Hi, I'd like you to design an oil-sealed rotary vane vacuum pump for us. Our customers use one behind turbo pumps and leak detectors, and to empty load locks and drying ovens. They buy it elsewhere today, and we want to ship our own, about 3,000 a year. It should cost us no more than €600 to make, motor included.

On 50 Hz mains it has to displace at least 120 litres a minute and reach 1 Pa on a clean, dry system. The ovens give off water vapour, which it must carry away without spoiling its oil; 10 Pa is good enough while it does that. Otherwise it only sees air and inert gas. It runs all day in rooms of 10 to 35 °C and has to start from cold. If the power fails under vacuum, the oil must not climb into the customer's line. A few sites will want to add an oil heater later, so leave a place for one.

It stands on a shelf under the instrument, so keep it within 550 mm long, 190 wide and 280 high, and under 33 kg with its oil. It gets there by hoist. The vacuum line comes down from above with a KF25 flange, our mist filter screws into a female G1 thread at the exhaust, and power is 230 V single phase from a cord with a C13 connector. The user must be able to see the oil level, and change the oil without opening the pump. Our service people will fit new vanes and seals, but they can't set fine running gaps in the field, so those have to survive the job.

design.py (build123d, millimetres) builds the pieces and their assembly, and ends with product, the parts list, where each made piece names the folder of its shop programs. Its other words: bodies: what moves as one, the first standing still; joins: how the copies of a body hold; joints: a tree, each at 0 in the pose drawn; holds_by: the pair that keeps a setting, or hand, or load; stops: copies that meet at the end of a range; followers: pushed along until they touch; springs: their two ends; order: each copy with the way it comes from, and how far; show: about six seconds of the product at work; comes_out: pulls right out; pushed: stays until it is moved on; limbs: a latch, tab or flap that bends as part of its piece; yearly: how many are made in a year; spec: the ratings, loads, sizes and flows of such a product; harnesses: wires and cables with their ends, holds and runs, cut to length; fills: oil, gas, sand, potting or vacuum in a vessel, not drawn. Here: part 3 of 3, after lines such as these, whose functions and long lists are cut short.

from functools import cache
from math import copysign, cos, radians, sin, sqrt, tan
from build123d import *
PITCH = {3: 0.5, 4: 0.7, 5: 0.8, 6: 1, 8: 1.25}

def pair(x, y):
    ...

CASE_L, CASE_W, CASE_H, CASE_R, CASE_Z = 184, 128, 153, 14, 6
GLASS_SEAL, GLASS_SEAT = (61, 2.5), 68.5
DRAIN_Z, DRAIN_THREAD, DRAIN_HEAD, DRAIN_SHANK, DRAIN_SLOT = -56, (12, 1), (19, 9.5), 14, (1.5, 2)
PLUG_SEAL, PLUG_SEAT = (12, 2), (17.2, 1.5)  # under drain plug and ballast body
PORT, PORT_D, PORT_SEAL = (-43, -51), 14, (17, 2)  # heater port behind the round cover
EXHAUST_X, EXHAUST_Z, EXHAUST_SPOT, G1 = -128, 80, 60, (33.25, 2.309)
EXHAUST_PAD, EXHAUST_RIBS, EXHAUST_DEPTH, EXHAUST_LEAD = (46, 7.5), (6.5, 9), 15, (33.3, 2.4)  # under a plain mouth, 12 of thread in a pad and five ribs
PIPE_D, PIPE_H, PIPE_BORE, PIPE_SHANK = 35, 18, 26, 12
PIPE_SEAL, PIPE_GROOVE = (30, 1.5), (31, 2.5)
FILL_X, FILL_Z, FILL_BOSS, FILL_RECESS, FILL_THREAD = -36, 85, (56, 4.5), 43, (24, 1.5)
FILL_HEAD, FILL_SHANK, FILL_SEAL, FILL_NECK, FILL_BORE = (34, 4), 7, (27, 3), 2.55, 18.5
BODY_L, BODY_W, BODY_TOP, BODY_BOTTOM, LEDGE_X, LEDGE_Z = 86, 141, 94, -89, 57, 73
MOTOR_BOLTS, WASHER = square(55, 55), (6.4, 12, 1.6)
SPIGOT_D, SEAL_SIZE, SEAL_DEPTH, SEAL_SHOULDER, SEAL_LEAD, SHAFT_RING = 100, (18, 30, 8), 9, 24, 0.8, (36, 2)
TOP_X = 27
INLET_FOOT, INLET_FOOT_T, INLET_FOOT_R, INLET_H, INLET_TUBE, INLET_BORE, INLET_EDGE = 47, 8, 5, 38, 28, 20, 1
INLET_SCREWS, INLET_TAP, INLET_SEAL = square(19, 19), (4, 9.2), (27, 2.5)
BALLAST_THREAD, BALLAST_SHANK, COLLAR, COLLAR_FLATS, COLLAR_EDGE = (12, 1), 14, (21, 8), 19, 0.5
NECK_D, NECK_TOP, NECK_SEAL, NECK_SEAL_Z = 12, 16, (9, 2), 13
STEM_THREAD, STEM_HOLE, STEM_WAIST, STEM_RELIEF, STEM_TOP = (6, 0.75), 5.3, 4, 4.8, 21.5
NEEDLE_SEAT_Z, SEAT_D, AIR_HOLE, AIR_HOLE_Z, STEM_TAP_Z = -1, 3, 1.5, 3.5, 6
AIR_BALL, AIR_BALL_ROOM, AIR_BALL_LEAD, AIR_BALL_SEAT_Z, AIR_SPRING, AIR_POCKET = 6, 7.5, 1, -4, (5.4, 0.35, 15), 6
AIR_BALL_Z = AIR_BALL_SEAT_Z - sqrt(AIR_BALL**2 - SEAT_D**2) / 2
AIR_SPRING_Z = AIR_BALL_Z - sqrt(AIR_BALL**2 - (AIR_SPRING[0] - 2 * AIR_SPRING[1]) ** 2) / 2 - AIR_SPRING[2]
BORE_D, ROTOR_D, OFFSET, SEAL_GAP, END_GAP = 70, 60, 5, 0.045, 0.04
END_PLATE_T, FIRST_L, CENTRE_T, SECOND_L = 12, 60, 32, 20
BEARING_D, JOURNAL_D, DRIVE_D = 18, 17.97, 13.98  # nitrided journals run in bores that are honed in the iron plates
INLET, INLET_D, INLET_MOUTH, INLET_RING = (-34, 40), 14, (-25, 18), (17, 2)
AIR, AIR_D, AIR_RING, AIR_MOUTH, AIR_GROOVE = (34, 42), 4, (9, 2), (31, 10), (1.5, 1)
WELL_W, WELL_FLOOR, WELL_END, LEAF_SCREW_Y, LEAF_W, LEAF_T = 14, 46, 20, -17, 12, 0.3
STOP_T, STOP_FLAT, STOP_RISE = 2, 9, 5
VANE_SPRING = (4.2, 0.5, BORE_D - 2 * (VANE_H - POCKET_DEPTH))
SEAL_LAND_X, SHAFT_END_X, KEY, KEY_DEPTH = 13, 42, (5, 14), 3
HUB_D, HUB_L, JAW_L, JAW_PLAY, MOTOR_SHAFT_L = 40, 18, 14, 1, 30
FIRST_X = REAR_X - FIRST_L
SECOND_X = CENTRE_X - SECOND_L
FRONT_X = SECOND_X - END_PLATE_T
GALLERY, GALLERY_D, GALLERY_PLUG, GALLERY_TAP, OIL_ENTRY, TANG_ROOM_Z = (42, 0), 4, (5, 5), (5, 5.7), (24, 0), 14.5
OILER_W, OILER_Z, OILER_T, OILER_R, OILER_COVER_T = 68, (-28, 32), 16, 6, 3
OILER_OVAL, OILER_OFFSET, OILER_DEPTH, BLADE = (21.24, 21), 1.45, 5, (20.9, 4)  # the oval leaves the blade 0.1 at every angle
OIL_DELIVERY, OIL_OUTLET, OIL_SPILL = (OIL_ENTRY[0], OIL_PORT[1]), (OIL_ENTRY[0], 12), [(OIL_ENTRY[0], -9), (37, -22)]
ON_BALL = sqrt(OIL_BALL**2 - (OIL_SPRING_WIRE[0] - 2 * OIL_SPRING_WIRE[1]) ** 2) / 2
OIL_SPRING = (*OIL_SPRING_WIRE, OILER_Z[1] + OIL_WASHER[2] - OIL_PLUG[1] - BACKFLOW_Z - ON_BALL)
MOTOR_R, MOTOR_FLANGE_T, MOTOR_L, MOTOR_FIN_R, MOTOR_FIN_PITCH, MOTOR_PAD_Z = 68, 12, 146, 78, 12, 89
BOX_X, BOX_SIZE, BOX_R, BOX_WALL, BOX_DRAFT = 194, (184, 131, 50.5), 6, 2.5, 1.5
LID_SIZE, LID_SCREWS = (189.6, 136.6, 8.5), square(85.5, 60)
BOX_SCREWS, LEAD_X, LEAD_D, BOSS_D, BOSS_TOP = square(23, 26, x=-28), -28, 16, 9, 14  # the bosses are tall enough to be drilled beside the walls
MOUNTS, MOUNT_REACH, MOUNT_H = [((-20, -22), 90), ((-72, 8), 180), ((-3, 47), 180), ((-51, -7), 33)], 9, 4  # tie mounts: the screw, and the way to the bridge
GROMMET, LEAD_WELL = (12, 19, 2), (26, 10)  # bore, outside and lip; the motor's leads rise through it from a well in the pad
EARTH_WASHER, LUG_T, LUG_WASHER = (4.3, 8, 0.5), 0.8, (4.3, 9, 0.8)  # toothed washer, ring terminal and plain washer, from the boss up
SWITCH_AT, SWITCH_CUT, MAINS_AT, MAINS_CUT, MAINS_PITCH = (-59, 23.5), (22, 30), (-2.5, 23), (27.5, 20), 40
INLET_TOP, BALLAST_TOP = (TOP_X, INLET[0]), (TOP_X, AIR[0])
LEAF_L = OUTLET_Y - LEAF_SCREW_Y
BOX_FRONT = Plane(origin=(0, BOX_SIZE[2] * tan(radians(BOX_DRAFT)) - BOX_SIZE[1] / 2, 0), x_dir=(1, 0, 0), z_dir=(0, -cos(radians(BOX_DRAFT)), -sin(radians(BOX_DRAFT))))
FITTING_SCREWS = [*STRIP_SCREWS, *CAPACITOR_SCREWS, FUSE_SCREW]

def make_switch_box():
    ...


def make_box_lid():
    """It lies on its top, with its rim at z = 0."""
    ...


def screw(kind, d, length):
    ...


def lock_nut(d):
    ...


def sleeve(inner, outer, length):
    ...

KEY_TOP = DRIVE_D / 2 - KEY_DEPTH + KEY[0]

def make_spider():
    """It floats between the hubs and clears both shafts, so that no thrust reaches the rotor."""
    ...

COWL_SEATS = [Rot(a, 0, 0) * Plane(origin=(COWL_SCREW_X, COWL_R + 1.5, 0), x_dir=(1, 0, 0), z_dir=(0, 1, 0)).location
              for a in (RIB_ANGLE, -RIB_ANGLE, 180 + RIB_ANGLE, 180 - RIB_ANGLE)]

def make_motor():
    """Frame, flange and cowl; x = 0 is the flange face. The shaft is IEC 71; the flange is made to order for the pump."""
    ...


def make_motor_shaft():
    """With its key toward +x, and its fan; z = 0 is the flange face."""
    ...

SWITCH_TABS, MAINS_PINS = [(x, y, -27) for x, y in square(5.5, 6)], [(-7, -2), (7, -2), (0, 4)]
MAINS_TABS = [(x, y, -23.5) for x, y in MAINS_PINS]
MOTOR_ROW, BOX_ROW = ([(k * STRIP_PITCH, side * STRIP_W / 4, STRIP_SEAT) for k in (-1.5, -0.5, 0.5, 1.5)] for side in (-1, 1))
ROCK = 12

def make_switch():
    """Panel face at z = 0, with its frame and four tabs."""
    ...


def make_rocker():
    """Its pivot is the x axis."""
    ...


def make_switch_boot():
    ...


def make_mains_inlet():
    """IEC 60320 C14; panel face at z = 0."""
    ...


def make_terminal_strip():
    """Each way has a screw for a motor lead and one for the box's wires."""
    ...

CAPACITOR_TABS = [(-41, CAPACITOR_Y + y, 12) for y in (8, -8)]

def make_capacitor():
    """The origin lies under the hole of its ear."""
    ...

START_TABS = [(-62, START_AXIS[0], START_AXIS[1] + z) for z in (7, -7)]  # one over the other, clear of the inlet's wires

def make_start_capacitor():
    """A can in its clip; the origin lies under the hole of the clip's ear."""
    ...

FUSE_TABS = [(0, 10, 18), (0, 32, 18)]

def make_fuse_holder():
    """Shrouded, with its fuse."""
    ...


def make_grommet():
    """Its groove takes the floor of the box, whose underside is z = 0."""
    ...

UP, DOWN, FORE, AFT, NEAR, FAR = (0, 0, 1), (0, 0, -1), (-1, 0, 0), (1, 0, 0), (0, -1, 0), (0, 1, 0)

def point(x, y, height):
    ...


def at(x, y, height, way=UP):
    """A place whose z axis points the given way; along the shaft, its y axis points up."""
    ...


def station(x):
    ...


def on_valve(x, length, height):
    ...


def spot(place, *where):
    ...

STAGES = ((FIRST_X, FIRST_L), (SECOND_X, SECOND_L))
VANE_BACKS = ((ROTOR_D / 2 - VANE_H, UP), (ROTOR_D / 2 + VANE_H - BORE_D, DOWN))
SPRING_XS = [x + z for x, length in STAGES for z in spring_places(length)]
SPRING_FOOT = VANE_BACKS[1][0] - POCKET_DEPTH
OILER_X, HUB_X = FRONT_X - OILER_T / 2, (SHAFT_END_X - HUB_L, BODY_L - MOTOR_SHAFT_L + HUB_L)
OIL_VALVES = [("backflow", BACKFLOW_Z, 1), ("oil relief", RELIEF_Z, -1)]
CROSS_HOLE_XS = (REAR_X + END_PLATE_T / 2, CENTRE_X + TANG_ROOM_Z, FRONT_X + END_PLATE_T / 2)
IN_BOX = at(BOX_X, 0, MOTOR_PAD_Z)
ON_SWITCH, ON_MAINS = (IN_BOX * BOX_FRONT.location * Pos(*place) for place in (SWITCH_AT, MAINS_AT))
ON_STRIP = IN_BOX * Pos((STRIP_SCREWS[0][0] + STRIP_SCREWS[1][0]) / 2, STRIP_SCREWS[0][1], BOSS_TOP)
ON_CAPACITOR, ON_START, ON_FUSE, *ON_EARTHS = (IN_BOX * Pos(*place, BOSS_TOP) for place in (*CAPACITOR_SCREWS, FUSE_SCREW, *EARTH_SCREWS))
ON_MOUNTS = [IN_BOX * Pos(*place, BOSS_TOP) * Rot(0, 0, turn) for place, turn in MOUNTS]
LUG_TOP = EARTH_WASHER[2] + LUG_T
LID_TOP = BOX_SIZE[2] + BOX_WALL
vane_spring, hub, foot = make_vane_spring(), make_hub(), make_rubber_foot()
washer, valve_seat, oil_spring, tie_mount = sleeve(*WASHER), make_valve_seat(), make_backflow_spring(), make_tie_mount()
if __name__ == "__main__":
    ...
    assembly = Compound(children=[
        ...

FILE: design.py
        *[at(x, 0, 0, way) * hub for x, way in zip(HUB_X, (AFT, FORE))],  # Coupling hub
        station(SHAFT_END_X + JAW_PLAY) * make_spider(),  # Coupling spider-1
        *[at(x - way[1] * HUB_L / 2, way[1] * (KEY_TOP + 10), 0, way) * screw("ISO4026", 5, 10) for x, way in zip(HUB_X, (NEAR, FAR))],  # Hub screw
        at(BODY_L, 0, 0) * make_motor(),  # Motor-1
        station(BODY_L) * make_motor_shaft(),  # Motor shaft-1
        *[at(BODY_L, 0, 0) * seat * screw("ISO7045", 4, 8) for seat in COWL_SEATS],  # Cowl screw
        *[at(BODY_L + MOTOR_FLANGE_T, y, z, AFT) * washer for y, z in MOTOR_BOLTS],  # Motor washer
        *[at(BODY_L + MOTOR_FLANGE_T + WASHER[2], y, z, AFT) * screw("ISO4762", 6, 25) for y, z in MOTOR_BOLTS],  # Motor bolt
        IN_BOX * make_switch_box(),  # Switch box-1
        *[IN_BOX * Pos(x, y, BOX_WALL) * screw("ISO4762", 5, 12) for x, y in BOX_SCREWS],  # Box screw
        IN_BOX * Pos(LEAD_X, 0) * make_grommet(),  # Lead grommet-1
        ON_SWITCH * make_switch(),  # Switch-1
        ON_SWITCH * Pos(0, 0, 2) * Rot(ROCK, 0, 0) * make_rocker(),  # Switch rocker-1
        ON_SWITCH * Pos(0, 0, 4) * make_switch_boot(),  # Switch boot-1
        ON_MAINS * make_mains_inlet(),  # Mains inlet-1
        *[ON_MAINS * Pos(x, y, 3) * screw("ISO4017", 3, 10) for x, y in pair(MAINS_PITCH / 2, 0)],  # Mains screw
        *[ON_MAINS * Pos(x, y, -BOX_WALL) * Rot(180, 0, 0) * lock_nut(3) for x, y in pair(MAINS_PITCH / 2, 0)],  # Mains nut
        ON_FUSE * make_fuse_holder(),  # Fuse holder-1
        ON_STRIP * make_terminal_strip(),  # Terminal strip-1
        ON_CAPACITOR * make_capacitor(),  # Capacitor-1
        ON_START * make_start_capacitor(),  # Start capacitor-1
        *[place * tie_mount for place in ON_MOUNTS],  # Tie mount
        *[place * Pos(0, 0, 2) * screw("ISO7045", 4, 8) for place in ON_MOUNTS],  # Mount screw
        *[IN_BOX * Pos(x, y, BOSS_TOP + 2) * screw("ISO7045", 4, 8) for x, y in FITTING_SCREWS],  # Fitting screw
        *[place * sleeve(*EARTH_WASHER) for place in ON_EARTHS],  # Earth washer
        *[place * Pos(0, 0, LUG_TOP) * sleeve(*LUG_WASHER) for place in ON_EARTHS],  # Lug washer
        *[place * Pos(0, 0, LUG_TOP + LUG_WASHER[2]) * screw("ISO7045", 4, 8) for place in ON_EARTHS],  # Earth screw
        IN_BOX * Pos(0, 0, LID_TOP - LID_SIZE[2]) * Rot(180, 0, 0) * make_box_lid(),  # Box lid-1
        *[IN_BOX * Pos(x, y, LID_TOP) * screw("ISO7045", 4, 8) for x, y in LID_SCREWS],  # Lid screw
    ])


def made(name, material, finish, **more):
    return {name: {"folder": name.lower().replace(" ", "_"), "material": material, "finish": finish, **more}}


def thread(male, size, start, end):
    return {"male": male, "d": size[0], "pitch": size[1], "from": start, "to": end}


def shank(size, length):
    return [thread(True, size, (0, 0, 0), (0, 0, -length))]


def unit(name, material, finish, **more):
    return {"bought": name, "material": material, "finish": finish, **more}


def copies(name, count):
    return [f"{name}-{k + 1}" for k in range(count)]


def put(names, way=UP, travel=30, count=0):
    return {"put": copies(names, count) if count else [names], "from": way, "travel": travel}


def group(name, steps, way, travel):
    return [{"group": name, "steps": steps}, put("@" + name, way, travel)]


def rotor_steps(stage, springs):
    through = [{"put": [f"{name}-{k}" for k in springs], "from": UP, "travel": 80} for name in ("Spring pin", "Vane spring")]
    return [put(f"{stage} rotor-1"), put(f"{stage} vane-2", DOWN), *through, put(f"{stage} vane-1")]


def heading(place, way):
    return tuple(round(v, 3) for v in (place * Pos(*way)).position - place.position)


def terminals(copy, by, place, names, seats, out, row):
    """Wire ends on a part; row lies along a tab's width, or along the screw that holds a ring."""
    return {name: {"on": copy, "by": by, "at": spot(place, *seat), "out": heading(place, out), "row": heading(place, row)} for name, seat in zip(names.split(), seats)}


def harness(name, after, size, wires, runs):
    """wires: (net, from, to, colour, amps). The points of the runs are places in the switch box."""
    return {"name": name, "after": after, "ends": {stop: ENDS[stop] for run in runs for stop in run if stop in ENDS},
            "holds": {stop: HOLDS[stop] for run in runs for stop in run if stop in HOLDS},
            "runs": [[spot(IN_BOX, *stop) if isinstance(stop, tuple) else stop for stop in run] for run in runs],
            "wires": [[net, f"{start}.{net}", f"{end}.{net}", f"{size} {colour}", amps] for net, start, end, colour, amps in wires]}


BLACK, PLASTIC, IRON, BRIGHT = "#1d1e21 paint", "#141416 plastic", "cast iron", "stainless steel"
# It starts with 2.5 times its rated 2.65 N m; cold oil on the rotors' faces takes 4.3 at most
MOTOR = "capacitor-start, capacitor-run induction motor 230 V 400 W 4 poles, flanged, with centrifugal switch, fan and thermal protector"
SWITCH = "two-pole rocker switch 250 V 16 A with splash boot, tabs 6.3"
COUPLING = "jaw coupling 40 x 50, bores 14 with keyways"
# Receptacles are fully insulated; the fuse holder takes flags, which keep its wires clear of the lid
FUSE_FLAGS = [(x, y, z - 3) for x, y, z in FUSE_TABS]
ENDS = {
    **terminals("Mains inlet-1", "spade 6.3", ON_MAINS, "inlet_L inlet_N inlet_E", MAINS_TABS, DOWN, FAR),
    **terminals("Fuse holder-1", "flag 4.8", ON_FUSE, "fuse_in", FUSE_FLAGS[:1], AFT, UP),
    **terminals("Fuse holder-1", "flag 4.8", ON_FUSE, "fuse_out", FUSE_FLAGS[1:], FORE, UP),
    **terminals("Switch-1", "spade 6.3", ON_SWITCH, "switch_L switch_N switch_U2 switch_U1", SWITCH_TABS, DOWN, FAR),
    **terminals("Terminal strip-1", "ring M3.5", ON_STRIP, "strip_1a strip_2a strip_3a strip_4a", BOX_ROW, FAR, UP),
    **terminals("Terminal strip-1", "ring M3.5", ON_STRIP, "strip_1b strip_2b strip_3b strip_4b", MOTOR_ROW, NEAR, UP),
    **terminals("Capacitor-1", "spade 6.3", ON_CAPACITOR, "run_1 run_2", CAPACITOR_TABS, FORE, FAR),
    **terminals("Start capacitor-1", "spade 6.3", ON_START, "start_1 start_2", START_TABS, FORE, FAR),
    **terminals("Earth washer-1", "ring M4", ON_EARTHS[0], "earth_1", [(0, 0, EARTH_WASHER[2])], FORE, UP),
    **terminals("Earth washer-2", "ring M4", ON_EARTHS[1] * Rot(0, 0, 60), "earth_2", [(0, 0, EARTH_WASHER[2])], AFT, UP),
    **terminals("Motor-1", "lead", IN_BOX, "motor", [(LEAD_X, 0, -LEAD_WELL[1])], UP, AFT),
}
# The ties take the neutral, the switch's pair, the capacitors' wires and the motor's leads; pairs are taped where they fork
TIED_D = (3, 6, 7, 7)
HOLDS = {
    **{f"tie_{k + 1}": {"tie": f"Tie mount-{k + 1}", "at": spot(place, MOUNT_REACH, 0, MOUNT_H + TIED_D[k] / 2), "along": heading(place, FAR)} for k, place in enumerate(ON_MOUNTS)},
    "fork_1": {"at": spot(IN_BOX, -81, 40, 24), "along": FAR}, "fork_2": {"at": spot(IN_BOX, -14, 6, 22), "along": FAR},
}
# U1 feeds both windings through the thermal protector. U2 returns the main winding to neutral, Z1 the auxiliary winding by the run capacitor.
# The centrifugal switch joins Z2 to U2, so that the start capacitor lies beside the run capacitor; its wires carry current for a second only
BOX_WIRE, MOTOR_WIRE, LINE_AMPS, MAIN_AMPS, AUX_AMPS = "1 mm2 600 V", "1 mm2 silicone 600 V", 3.5, 3, 2
HARNESSES = [
    # The mains earth has a screw to itself, and more slack than live and neutral
    harness("Mains earth", "Earth washer-1", BOX_WIRE, [("PE", "inlet_E", "earth_1", "green-yellow", 0)],
            [["inlet_E", 80, (1, -20, 36), (9, -32, 43), (13, -46, 28), "earth_1"]]),
    harness("Motor leads", "Earth washer-2", MOTOR_WIRE,
            [("U1", "motor", "strip_1b", "brown", LINE_AMPS), ("U2", "motor", "strip_2b", "blue", MAIN_AMPS), ("Z1", "motor", "strip_3b", "black", AUX_AMPS),
             ("Z2", "motor", "strip_4b", "red", 0), ("PE", "motor", "earth_2", "green-yellow", 0)],
            [["motor", 43, (LEAD_X, 0, 3), (-33, -3, 17), "tie_4", 45, (-58, 2, 18), "earth_2"],
             ["tie_4", 28, "strip_1b"], ["tie_4", 20, "strip_2b"], ["tie_4", 19, "strip_3b"], ["tie_4", 50, (-48, 5, 29), (-41, 2, 37), (-33, 4, 30), "strip_4b"]]),
    harness("Neutral", "Earth screw-2", BOX_WIRE, [("N", "inlet_N", "switch_N", "blue", LINE_AMPS)],
            [["inlet_N", 33, (-4, -19, 21), "tie_1", 41, "switch_N"]]),
    harness("Live", "Earth screw-2", BOX_WIRE, [("L", "inlet_L", "fuse_in", "brown", LINE_AMPS)],
            [["inlet_L", 60, (-13, -19, 29), (-19, -31, 39), "fuse_in"]]),
    harness("Fused live", "Earth screw-2", BOX_WIRE, [("LF", "fuse_out", "switch_L", "brown", LINE_AMPS)],
            [["fuse_out", 37, (-56, -15, 25), "switch_L"]]),
    harness("Box loom", "Earth screw-2", BOX_WIRE,
            [("U1", "switch_U1", "strip_1a", "brown", LINE_AMPS), ("U2", "switch_U2", "strip_2a", "blue", LINE_AMPS),
             ("U2", "strip_2a", "run_1", "blue", AUX_AMPS), ("Z1", "strip_3a", "run_2", "black", AUX_AMPS),
             ("Z1", "strip_3a", "start_1", "black", 0), ("Z2", "strip_4a", "start_2", "red", 0)],
            [["switch_U1", 45, "tie_2", 32, "fork_1", 38, (-72, 56, 22), "strip_1a"], ["switch_U2", 52, (-60, -9, 33), "tie_2"], ["fork_1", 48, (-66, 57, 29), "strip_2a"],
             ["strip_2a", 58, (-34, 57, 31), "tie_3", 23, "run_1"], ["strip_3a", 45, (-28, 58, 25), "tie_3", 40, "run_2"],
             ["strip_4a", 34, (-22, 57, 19), "tie_3", 42, "fork_2", 27, "start_2"], ["fork_2", 27, "start_1"]]),
]
VANES = [(f"{stage.lower()} vane {k + 1}", f"{stage} vane-{k + 1}", f"{stage} cylinder-1", x + length / 2, k)
         for stage, (x, length) in zip(("First", "Second"), STAGES) for k in (0, 1)]
IN_OIL = ("Tie", "Rear", "Front", "Lock", "Spring", "Valve", "Baffle", "Oil pump", "Backflow", "Relief", "Gallery", "Ballast")  # these stay unplated
STACK = [name + "-1" for name in ("Rear plate", "First cylinder", "Centre plate", "Second cylinder", "Front plate", "First rotor", "Second rotor")]
STROKE, CHAMBER = BORE_D - ROTOR_D, (30, -14)
PIPE_THREAD = [thread(True, G1, (0, 0, -PIPE_GROOVE[1]), (0, 0, -PIPE_SHANK))]

product = {
    "name": "Two-stage oil-sealed rotary vane vacuum pump",
    "yearly": 3000,
    "pieces": {
        **made("Oil case", "aluminium A380", BLACK, threads=[
            thread(False, G1, (EXHAUST_X, 0, EXHAUST_Z - EXHAUST_LEAD[1]), (EXHAUST_X, 0, EXHAUST_Z - EXHAUST_DEPTH + 1)),
            thread(False, FILL_THREAD, (FILL_X, 0, FILL_Z), (FILL_X, 0, FILL_Z - 6)),
            thread(False, DRAIN_THREAD, (PLUG_SEAT[1] - CASE_L, 0, DRAIN_Z), (DRAIN_SHANK + 1 - CASE_L, 0, DRAIN_Z))]),
        **made("Centre housing", "aluminium A356", BLACK, threads=[thread(False, BALLAST_THREAD, (*BALLAST_TOP, BODY_TOP - PLUG_SEAT[1]), (*BALLAST_TOP, BODY_TOP - BALLAST_SHANK - 1))]),
        **made("Base", "mild steel S235", BLACK),
        **made("Rear plate", IRON, IRON), **made("Centre plate", IRON, IRON), **made("Front plate", IRON, IRON),
        **made("First cylinder", IRON, IRON), **made("Second cylinder", IRON, IRON),
        **made("First rotor", "alloy steel 42CrMo4", "steel"), **made("Second rotor", "alloy steel 42CrMo4", "steel"),
        **made("First vane", "phenolic laminate", "#6b4423 plastic"), **made("Second vane", "phenolic laminate", "#6b4423 plastic"),
        **made("Vane spring", "stainless steel 304", BRIGHT), **made("Backflow spring", "stainless steel 304", BRIGHT), **made("Ballast spring", "stainless steel 304", BRIGHT),
        **made("Valve leaf", "stainless spring steel 301", BRIGHT, flexible=True),
        **made("Valve seat", "rubber FKM", "black rubber"), **made("Oil pump cover", "steel DC01", "steel"),
        **made("Valve stop", "steel DC01", "steel"), **made("Baffle", "steel DC01", "steel"),
        **made("Oil pump body", IRON, IRON), **made("Oil pump blade", "phenolic laminate", "#6b4423 plastic"),
        **made("Sight ring", "aluminium 6061-T6", BLACK),
        **made("Drain plug", "stainless steel 303", BRIGHT, threads=shank(DRAIN_THREAD, DRAIN_SHANK)),
        **made("Port cover", "stainless steel 304", BRIGHT),
        **made("Exhaust pipe", "PA6-GF30", PLASTIC, threads=PIPE_THREAD),
        **made("Exhaust cap", "PA6-GF30", PLASTIC),
        **made("Fill plug", "PA6-GF30", PLASTIC, threads=shank(FILL_THREAD, FILL_SHANK)),
        **made("Inlet pipe", "aluminium 6061-T6", BLACK),
        **made("Ballast body", "stainless steel 303", BRIGHT, threads=[*shank(BALLAST_THREAD, BALLAST_SHANK), thread(False, STEM_THREAD, (0, 0, NECK_TOP), (0, 0, STEM_TAP_Z))]),
        **made("Ballast stem", "brass C360", "brass", threads=[thread(True, STEM_THREAD, (0, 0, STEM_TAP_Z + 2), (0, 0, NECK_TOP - 1.5))]),
        **made("Ballast knob", "PA6-GF30", PLASTIC),
        **made("Side cover", "aluminium 5052-H32", BLACK),
        **made("Switch box", "aluminium A380", BLACK), **made("Box lid", "aluminium A380", BLACK),

        **{name: {"bought": size, "finish": "steel" if name.startswith(IN_OIL) else "zinc steel"} for name, size in {
            "Base bolt": "ISO4017 M8x16", "Foot nut": "ISO7040 M5", "Tie bolt": "ISO4762 M6x150", "Tie washer": "ISO7089 M6",
            "Rear dowel": "ISO2338 8x90", "Front dowel": "ISO2338 8x45", "Lock screw": "ISO4762 M4x16", "Baffle screw": "ISO4762 M4x16", "Spring pin": "ISO2338 3x45",
            "Valve screw": "ISO4762 M4x8", "Oil pump screw": "ISO4762 M4x25", "Relief ball": "BALL 5", "Relief screw": "ISO4026 M8x10", "Gallery plug": "ISO4026 M5x5", "Backflow plug": "ISO4762 M8x10", "Oil pump dowel": "ISO2338 4x12",
            "Case screw": "ISO4762 M6x16", "Ring screw": "ISO4762 M4x10", "Port screw": "ISO4762 M3x8", "Inlet screw": "ISO4762 M4x16",
            "Ballast ball": "BALL 6", "Cover screw": "ISO10642 M3x8", "Hub screw": "ISO4026 M5x10", "Cowl screw": "ISO7045 M4x8",
            "Motor washer": "ISO7089 M6", "Motor bolt": "ISO4762 M6x25", "Box screw": "ISO4762 M5x12", "Mains screw": "ISO4017 M3x10", "Mains nut": "ISO10511 M3", "Fitting screw": "ISO7045 M4x8",
            "Mount screw": "ISO7045 M4x8", "Earth screw": "ISO7045 M4x8", "Lug washer": "ISO7089 M4", "Lid screw": "ISO7045 M4x8"}.items()},
        **{name + " O-ring": unit(f"ORING {size[0]}x{size[1]}", "rubber FKM", "black rubber") for name, size in {
            "Suction": INLET_RING, "Air": AIR_RING, "Glass": GLASS_SEAL, "Plug": PLUG_SEAL, "Port": PORT_SEAL, "Exhaust": PIPE_SEAL,
            "Inlet": INLET_SEAL, "Knob": NECK_SEAL, "Shaft": SHAFT_RING}.items()},
        "Fill O-ring": unit("O-ring 27 x 3 NBR 50 Shore A", "rubber NBR", "black rubber"),
        "Case seal": unit("O-ring 170 x 2.5 NBR", "rubber NBR", "black rubber"),
        "Shaft seal": unit("radial shaft seal 18 x 30 x 8 FKM, duo type with two opposed sprung lips, for 2 bar", "rubber FKM", "black rubber"),
        "Oil pump seal": unit("radial shaft seal 18 x 30 x 7 FKM, pressure type for 5 bar", "rubber FKM", "black rubber"),
        "Backflow ball": unit("valve ball 5, FKM 90 Shore A", "rubber FKM", "black rubber"),
        "Oil strainer": unit("suction strainer M8, 13 x 25, mesh 0.15", "stainless steel 304", BRIGHT, threads=shank((8, PITCH[8]), 6)),
        "Baffle post": unit("spacer 4.3 x 8 x 6", "steel", "steel"),
        "Sight glass": unit("sight glass disc 68 x 4, borosilicate", "glass", "clear"),
        "Glass gasket": unit("fibre sealing ring 60 x 68 x 1", "vulcanised fibre", "#c9b79c plastic"),
        "Backflow washer": unit("copper sealing washer DIN 7603 A 8 x 11.5 x 1", "copper", "copper"),
        "Inlet screen": unit("stainless mesh disc 24 x 0.5", "stainless steel 304", BRIGHT),
        "Centring ring": unit("KF25 centring ring with FKM O-ring", "aluminium", PLASTIC),
        "Eye bolt": unit("eye bolt M8, plated", "steel", "zinc steel", threads=shank((8, PITCH[8]), 13)),
        "Rubber foot": unit("rubber buffer 26 x 12.5 with stud M5", "rubber NR", "black rubber", threads=[thread(True, (5, PITCH[5]), (0, 0, 0), (0, 0, 10))]),
        "Key": unit("parallel key DIN 6885 A 5 x 5 x 14", "steel", "steel"),
        "Coupling hub": unit(COUPLING + ", hub", "aluminium", "aluminium", threads=[thread(False, (5, PITCH[5]), (-HUB_D / 2, 0, HUB_L / 2), (-KEY_TOP, 0, HUB_L / 2))]),
        "Coupling spider": unit(COUPLING + ", spider", "rubber PU", "#d9a520 plastic"),
        "Motor": unit(MOTOR, "aluminium", BLACK, grams=10400, threads=[
            *[thread(False, (5, PITCH[5]), (BOX_X - BODY_L + x, y, MOTOR_PAD_Z), (BOX_X - BODY_L + x, y, MOTOR_PAD_Z - 12)) for x, y in BOX_SCREWS],
            *[thread(False, (4, PITCH[4]), spot(seat, 0, 0, 0), spot(seat, 0, 0, -10)) for seat in COWL_SEATS]]),
        "Motor shaft": unit(MOTOR, "steel", "steel", grams=600),
        "Switch": unit(SWITCH, "PA6 V0", PLASTIC), "Switch rocker": unit(SWITCH, "PA6 V0", "#77787c plastic"), "Switch boot": unit(SWITCH, "silicone", "clear"),
        "Mains inlet": unit("mains inlet IEC 60320 C14 250 V 10 A, tabs 6.3", "PA6 V0", PLASTIC),
        "Terminal strip": unit("barrier terminal strip, 4 ways with two M3.5 screws each, 450 V 15 A", "PA6 V0", PLASTIC),
        "Fuse holder": unit("fuse holder 5 x 20 with fuse T 6.3 A H 250 V, tabs 4.8", "PA6 V0", PLASTIC),
        "Capacitor": unit("motor run capacitor 20 uF 450 V, tabs 6.3", "PP V0", PLASTIC, grams=90),
        "Start capacitor": unit("motor start capacitor 75 uF 330 V with bleed resistor and clip, tabs 6.3", "PP V0", PLASTIC, grams=100),
        "Earth washer": unit("toothed lock washer DIN 6798 A 4.3", "spring steel", "zinc steel"),
        "Tie mount": unit("cable tie mount for an M4 screw and ties to 3.6 wide", "PA6 V0", "#e8e4d8 plastic"),
        "Lead grommet": unit("open grommet, bore 12, for a 16 hole in a 2.5 wall", "rubber CR", "black rubber"),
    },
    "bodies": {
        "frame": ["Centre housing-1"],
        "rotors": ["First rotor-1", "Second rotor-1", "Key-1", *copies("Coupling hub", 2), "Coupling spider-1", *copies("Hub screw", 2), "Motor shaft-1"],
        "first vane 1": ["First vane-1"], "first vane 2": ["First vane-2", "Spring pin-1", "Spring pin-2"],
        "second vane 1": ["Second vane-1"], "second vane 2": ["Second vane-2", "Spring pin-3"],
        "blade": ["Oil pump blade-1"], "backflow ball": ["Backflow ball-1"], "oil relief ball": ["Relief ball-1"], "ballast ball": ["Ballast ball-1"],
        "knob": ["Ballast stem-1", "Ballast knob-1"], "rocker": ["Switch rocker-1"],
    },
    # Hub and valve screws take threadlocker; gallery plugs, relief screw and the stack's ground joints take anaerobic sealant; neither is listed
    "joins": [
        ["Shaft seal-1", "Centre housing-1", "press"], ["Oil pump seal-1", "Oil pump body-1", "press"],
        ["Valve seat-1", "First cylinder-1", "press"], ["Valve seat-2", "Second cylinder-1", "press"],
        *[[dowel, f"{name} plate-1", "press"] for name in ("Rear", "Front") for dowel in copies(name + " dowel", 2)],
        *[[dowel, "Front plate-1", "press"] for dowel in copies("Oil pump dowel", 2)],
        ["Ballast knob-1", "Ballast stem-1", "overmould"], ["Exhaust cap-1", "Exhaust pipe-1", "weld"], ["Switch-1", "Switch box-1", "snap"],
        ["Centring ring-1", "Inlet pipe-1", "rests"],
    ],
    "joints": [
        {"name": "shaft", "type": "hinge", "on": "frame", "moves": "rotors", "at": point(0, 0, 0), "axis": AFT},
        *[{"name": name, "type": "slide", "on": "rotors", "moves": name, "at": point(x, 0, 0), "axis": VANE_BACKS[k][1], "range": [-k * STROKE, (1 - k) * STROKE]}
          for name, _, _, x, k in VANES],
        {"name": "blade", "type": "slide", "on": "rotors", "moves": "blade", "at": point(FRONT_X - OILER_T + OILER_DEPTH / 2, 0, 0), "axis": UP, "range": [0, 2 * OILER_OFFSET]},
        # The balls lift until their springs balance the flow; the ranges end at the greatest lift, not at a stop
        *[{"name": name + " valve", "type": "slide", "on": "frame", "moves": name + " ball", "at": point(OILER_X, OIL_DELIVERY[0], z), "axis": (0, 0, way), "range": [0, 1.5], "holds_by": "load"}
          for name, z, way in OIL_VALVES],
        {"name": "ballast check", "type": "slide", "on": "frame", "moves": "ballast ball", "at": point(*BALLAST_TOP, BODY_TOP + AIR_BALL_Z), "axis": DOWN, "range": [0, 2], "holds_by": "load"},
        # One turn opens it fully. The O-ring brakes the knob for the first five; the rest of the range only takes it out
        {"name": "ballast", "type": "screw", "on": "frame", "moves": "knob", "at": point(*BALLAST_TOP, BODY_TOP), "axis": UP, "pitch": STEM_THREAD[1], "range": [0, 4200],
         "comes_out": True, "holds_by": ["Knob O-ring-1", "Ballast knob-1"]},
        {"name": "switch", "type": "hinge", "on": "frame", "moves": "rocker", "at": spot(ON_SWITCH, 0, 0, 2), "axis": FORE, "range": [0, 2 * ROCK], "holds_by": ["Switch rocker-1", "Switch-1"]},
    ],
    "stops": [{"joint": "ballast", "at": 0, "between": ["Ballast stem-1", "Ballast body-1"]},
              {"joint": "backflow valve", "at": 0, "between": ["Backflow ball-1", "Oil pump body-1"]},
              {"joint": "oil relief valve", "at": 0, "between": ["Relief ball-1", "Oil pump body-1"]},
              {"joint": "ballast check", "at": 0, "between": ["Ballast ball-1", "Ballast body-1"]}],
    "followers": [*[{"joint": name, "between": [copy, wall], "toward": 1} for name, copy, wall, _, _ in VANES],
                  {"joint": "blade", "between": ["Oil pump blade-1", "Oil pump body-1"], "pushed": True}],
    "limbs": [{"name": name, "of": f"Valve leaf-{k + 1}", "box": [[STOP_FLAT, -LEAF_W, -1], [LEAF_L + LEAF_W, LEAF_W, 1]], "at": spot(on_valve(*STAGES[k], 0), STOP_FLAT, 0, LEAF_T), "axis": AFT, "range": [0, STOP_RISE]}
              for k, name in enumerate(("relief valve", "exhaust valve"))],
    "springs": [
        *[{"copy": f"Vane spring-{k + 1}", "from": [f"{stage} vane 2", point(x, 0, SPRING_FOOT)], "to": [f"{stage} vane 1", point(x, 0, SPRING_FOOT + VANE_SPRING[2])]}
          for k, (x, stage) in enumerate(zip(SPRING_XS, ("first", "first", "second")))],
        *[{"copy": f"Backflow spring-{k + 1}", "from": [name + " ball", point(OILER_X, OIL_DELIVERY[0], z + way * ON_BALL)],
           "to": ["frame", point(OILER_X, OIL_DELIVERY[0], z + way * (ON_BALL + OIL_SPRING[2]))]} for k, (name, z, way) in enumerate(OIL_VALVES)],
        {"copy": "Ballast spring-1", "from": ["frame", point(*BALLAST_TOP, BODY_TOP + AIR_SPRING_Z)], "to": ["ballast ball", point(*BALLAST_TOP, BODY_TOP + AIR_SPRING_Z + AIR_SPRING[2])]},
    ],
    "harnesses": HARNESSES,
    "order": [
        put("Centre housing-1"), put("Shaft seal-1", FORE), put("Shaft O-ring-1", FORE), put("Suction O-ring-1", FORE), put("Air O-ring-1", FORE),
        *group("first stage", [
            put("Rear plate-1"), put("Gallery plug-1", FAR), put("Rear dowel", FORE, count=2), put("First cylinder-1", FORE, 80),
            *group("first", rotor_steps("First", (1, 2)), FORE, 130), put("Lock screw-1", AFT), put("Lock screw-2", AFT)], FORE, 50),
        *group("centre", [put("Centre plate-1"), put("Gallery plug-2", FAR)], FORE, 30),
        *group("second stage", [
            put("Front plate-1"), put("Gallery plug-3", FAR), put("Front dowel", AFT, count=2), put("Oil pump dowel", FORE, count=2), put("Second cylinder-1", AFT, 40),
            *group("second", rotor_steps("Second", (3,)), AFT, 60), put("Lock screw-3", FORE), put("Lock screw-4", FORE)], FORE, 30),
        put("Valve seat", count=2), put("Valve leaf", count=2), put("Valve stop", count=2), put("Valve screw", count=2), put("Baffle post-1"),
        put("Baffle-1", FORE, 110), put("Tie washer", FORE, count=4), put("Tie bolt", FORE, 160, 4), put("Baffle screw-1"),
        *group("oil pump", [
            put("Oil pump body-1"), put("Oil pump seal-1", AFT), put("Backflow ball-1"), put("Backflow spring-1"), put("Backflow washer-1"), put("Backflow plug-1"),
            put("Relief ball-1", DOWN), put("Backflow spring-2", DOWN), put("Relief screw-1", DOWN), put("Oil strainer-1", DOWN)], FORE, 30),
        put("Oil pump blade-1", FORE), put("Oil pump cover-1", FORE), put("Oil pump screw", FORE, count=4),
        *group("case", [
            put("Oil case-1"), put("Case seal-1", AFT), put("Glass O-ring-1", FORE), put("Sight glass-1", FORE), put("Glass gasket-1", FORE),
            put("Sight ring-1", FORE), put("Ring screw", FORE, count=4), put("Plug O-ring-1", FORE), put("Drain plug-1", FORE),
            put("Port O-ring-1", FORE), put("Port cover-1", FORE), put("Port screw", FORE, count=2)], FORE, 170),
        put("Case screw", FORE, 210, 4),
        *group("base", [put("Base-1"), put("Rubber foot", DOWN, count=4), put("Foot nut", count=4)], DOWN, 30), put("Base bolt", DOWN, count=4),
        put("Key-1", NEAR, 90), put("Coupling hub-1", AFT, 80), put("Hub screw-1", NEAR, 90), put("Coupling spider-1", AFT, 60),
        *group("motor", [{"put": ["Motor-1", "Motor shaft-1"]}, *[put(f"Cowl screw-{k + 1}", tuple(Plane(seat).z_dir)) for k, seat in enumerate(COWL_SEATS)],
                         put("Coupling hub-2", FORE), put("Hub screw-2", FAR)], AFT, 60),
        *[{"put": [f"Motor {name}-{k + 1}"], "path": [(26, 0, 0), (0, y / 4, z / 4), (0, y, 0)]} for name in ("washer", "bolt") for k, (y, z) in enumerate(MOTOR_BOLTS)],
        put("Side cover-1", NEAR), put("Side cover-2", FAR), *[put(f"Cover screw-{k + 1}", way) for k, way in enumerate((NEAR, NEAR, FAR, FAR))],
        put("Inlet screen-1"), put("Inlet O-ring-1"), put("Inlet pipe-1"), put("Inlet screw", count=4),
        put("Ballast spring-1"), put("Ballast ball-1"), put("Plug O-ring-2"), put("Ballast body-1"), put("Knob O-ring-1"),
        *group("knob", [put("Ballast stem-1"), put("Ballast knob-1")], UP, 30),  # the knob is moulded over the stem, not put on it
        put("Eye bolt-1"),
        *group("box", [put("Switch box-1"), put("Lead grommet-1", DOWN)], UP, 30), put("Box screw", UP, 60, 4),  # the motor's leads are fed through the grommet
        put("Tie mount", UP, 60, 4), put("Mount screw", UP, 60, 4),
        {"put": ["Switch-1", "Switch rocker-1", "Switch boot-1"], "from": tuple(BOX_FRONT.z_dir), "travel": 35},
        put("Mains inlet-1", tuple(BOX_FRONT.z_dir)), put("Mains screw", tuple(BOX_FRONT.z_dir), count=2),
        {"put": copies("Mains nut", 2), "path": [tuple(-8 * BOX_FRONT.z_dir), (0, 0, 40)]},
        put("Terminal strip-1", UP, 60), put("Capacitor-1", UP, 60), put("Start capacitor-1", UP, 60), put("Fuse holder-1", UP, 60), put("Fitting screw", UP, 60, 5),
        put("Earth washer", UP, 60, 2), put("Lug washer", UP, 60, 2), put("Earth screw", UP, 60, 2),
        put("Box lid-1"), put("Lid screw", count=4),
        *group("exhaust", [put("Exhaust pipe-1"), put("Exhaust cap-1"), put("Exhaust O-ring-1", DOWN)], UP, 30), put("Fill O-ring-1"), put("Fill plug-1"), put("Centring ring-1"),
    ],
    "show": [
        {"move": {"switch": 2 * ROCK}, "seconds": 0.5},
        {"move": {"shaft": 720, "backflow valve": 1, "oil relief valve": 0.5, "exhaust valve": 4, "relief valve": 4}, "seconds": 2, "steady": True},
        {"move": {"shaft": 1440, "relief valve": 0, "ballast": 720, "ballast check": 1}, "seconds": 2, "steady": True},
        {"move": {"shaft": 1980, "ballast": 0, "ballast check": 0}, "seconds": 1.5, "steady": True},
        {"move": {"switch": 0, "backflow valve": 0, "oil relief valve": 0, "exhaust valve": 0}, "seconds": 0.5},
    ],
    "fills": [{"in": "Oil case-1", "of": "mineral oil", "litres": 1}],
    "spec": {
        "size": [487.5, 170, 249.5], "grams": 29000, "volts": 230, "watts": 400, "rpm": 1440, "mbar": 0.0067, "range_c": [7, 40],
        "mates": [["Inlet pipe-1", "KF25 flange", point(*INLET_TOP, BODY_TOP + INLET_H), UP], ["Oil case-1", "G1"]],
        "loads": [{"joint": "shaft", "newton_metres": 6.6}, {"on": "Eye bolt-1", "newtons": 310, "way": UP}, {"in": "Oil case-1", "bar": 0.3}],
        # The vanes and the blade carry gas and oil from one passage to the next; "bar" is the difference to the case
        "flows": [
            {"of": "air", "bar": 1, "in": point(*INLET_TOP, BODY_TOP + INLET_H - 5), "out": point(FIRST_X + FIRST_L / 2, -CHAMBER[0], CHAMBER[1])},
            {"of": "air", "bar": 0.3, "in": point(SECOND_X + SECOND_L / 2, *CHAMBER), "out": point(EXHAUST_X, 0, EXHAUST_Z + 5),
             "open": {"exhaust valve": STOP_RISE}, "shut": {"exhaust valve": 0}},
            {"of": "air", "bar": 1, "in": point(TOP_X, AIR[0] - 8, BODY_TOP + AIR_HOLE_Z), "out": point(SECOND_X + SECOND_L / 2, *CHAMBER),
             "open": {"ballast": 720, "ballast check": 1}, "shut": {"ballast": 0, "ballast check": 1}},
            *[{"of": "mineral oil", "bar": 2.2, "in": point(FRONT_X - OILER_T + 1.5, *OIL_DELIVERY), "out": point(x, BEARING_D / 2 + 2, GALLERY[1]),
               "open": {"backflow valve": 1.5}, "shut": {"backflow valve": 0}} for x in CROSS_HOLE_XS]],
        "vacuum": ["Inlet pipe-1", "Centre housing-1", *STACK],
        "wetted": ["Oil case-1", "Centre housing-1", "Baffle-1", "Oil pump body-1", "Oil pump blade-1", *STACK,
                   *[copy for name in ("First vane", "Second vane", "Valve leaf", "Valve stop") for copy in copies(name, 2)]],
        "meets": ["air", "water vapour", "mineral oil"],
    },
}
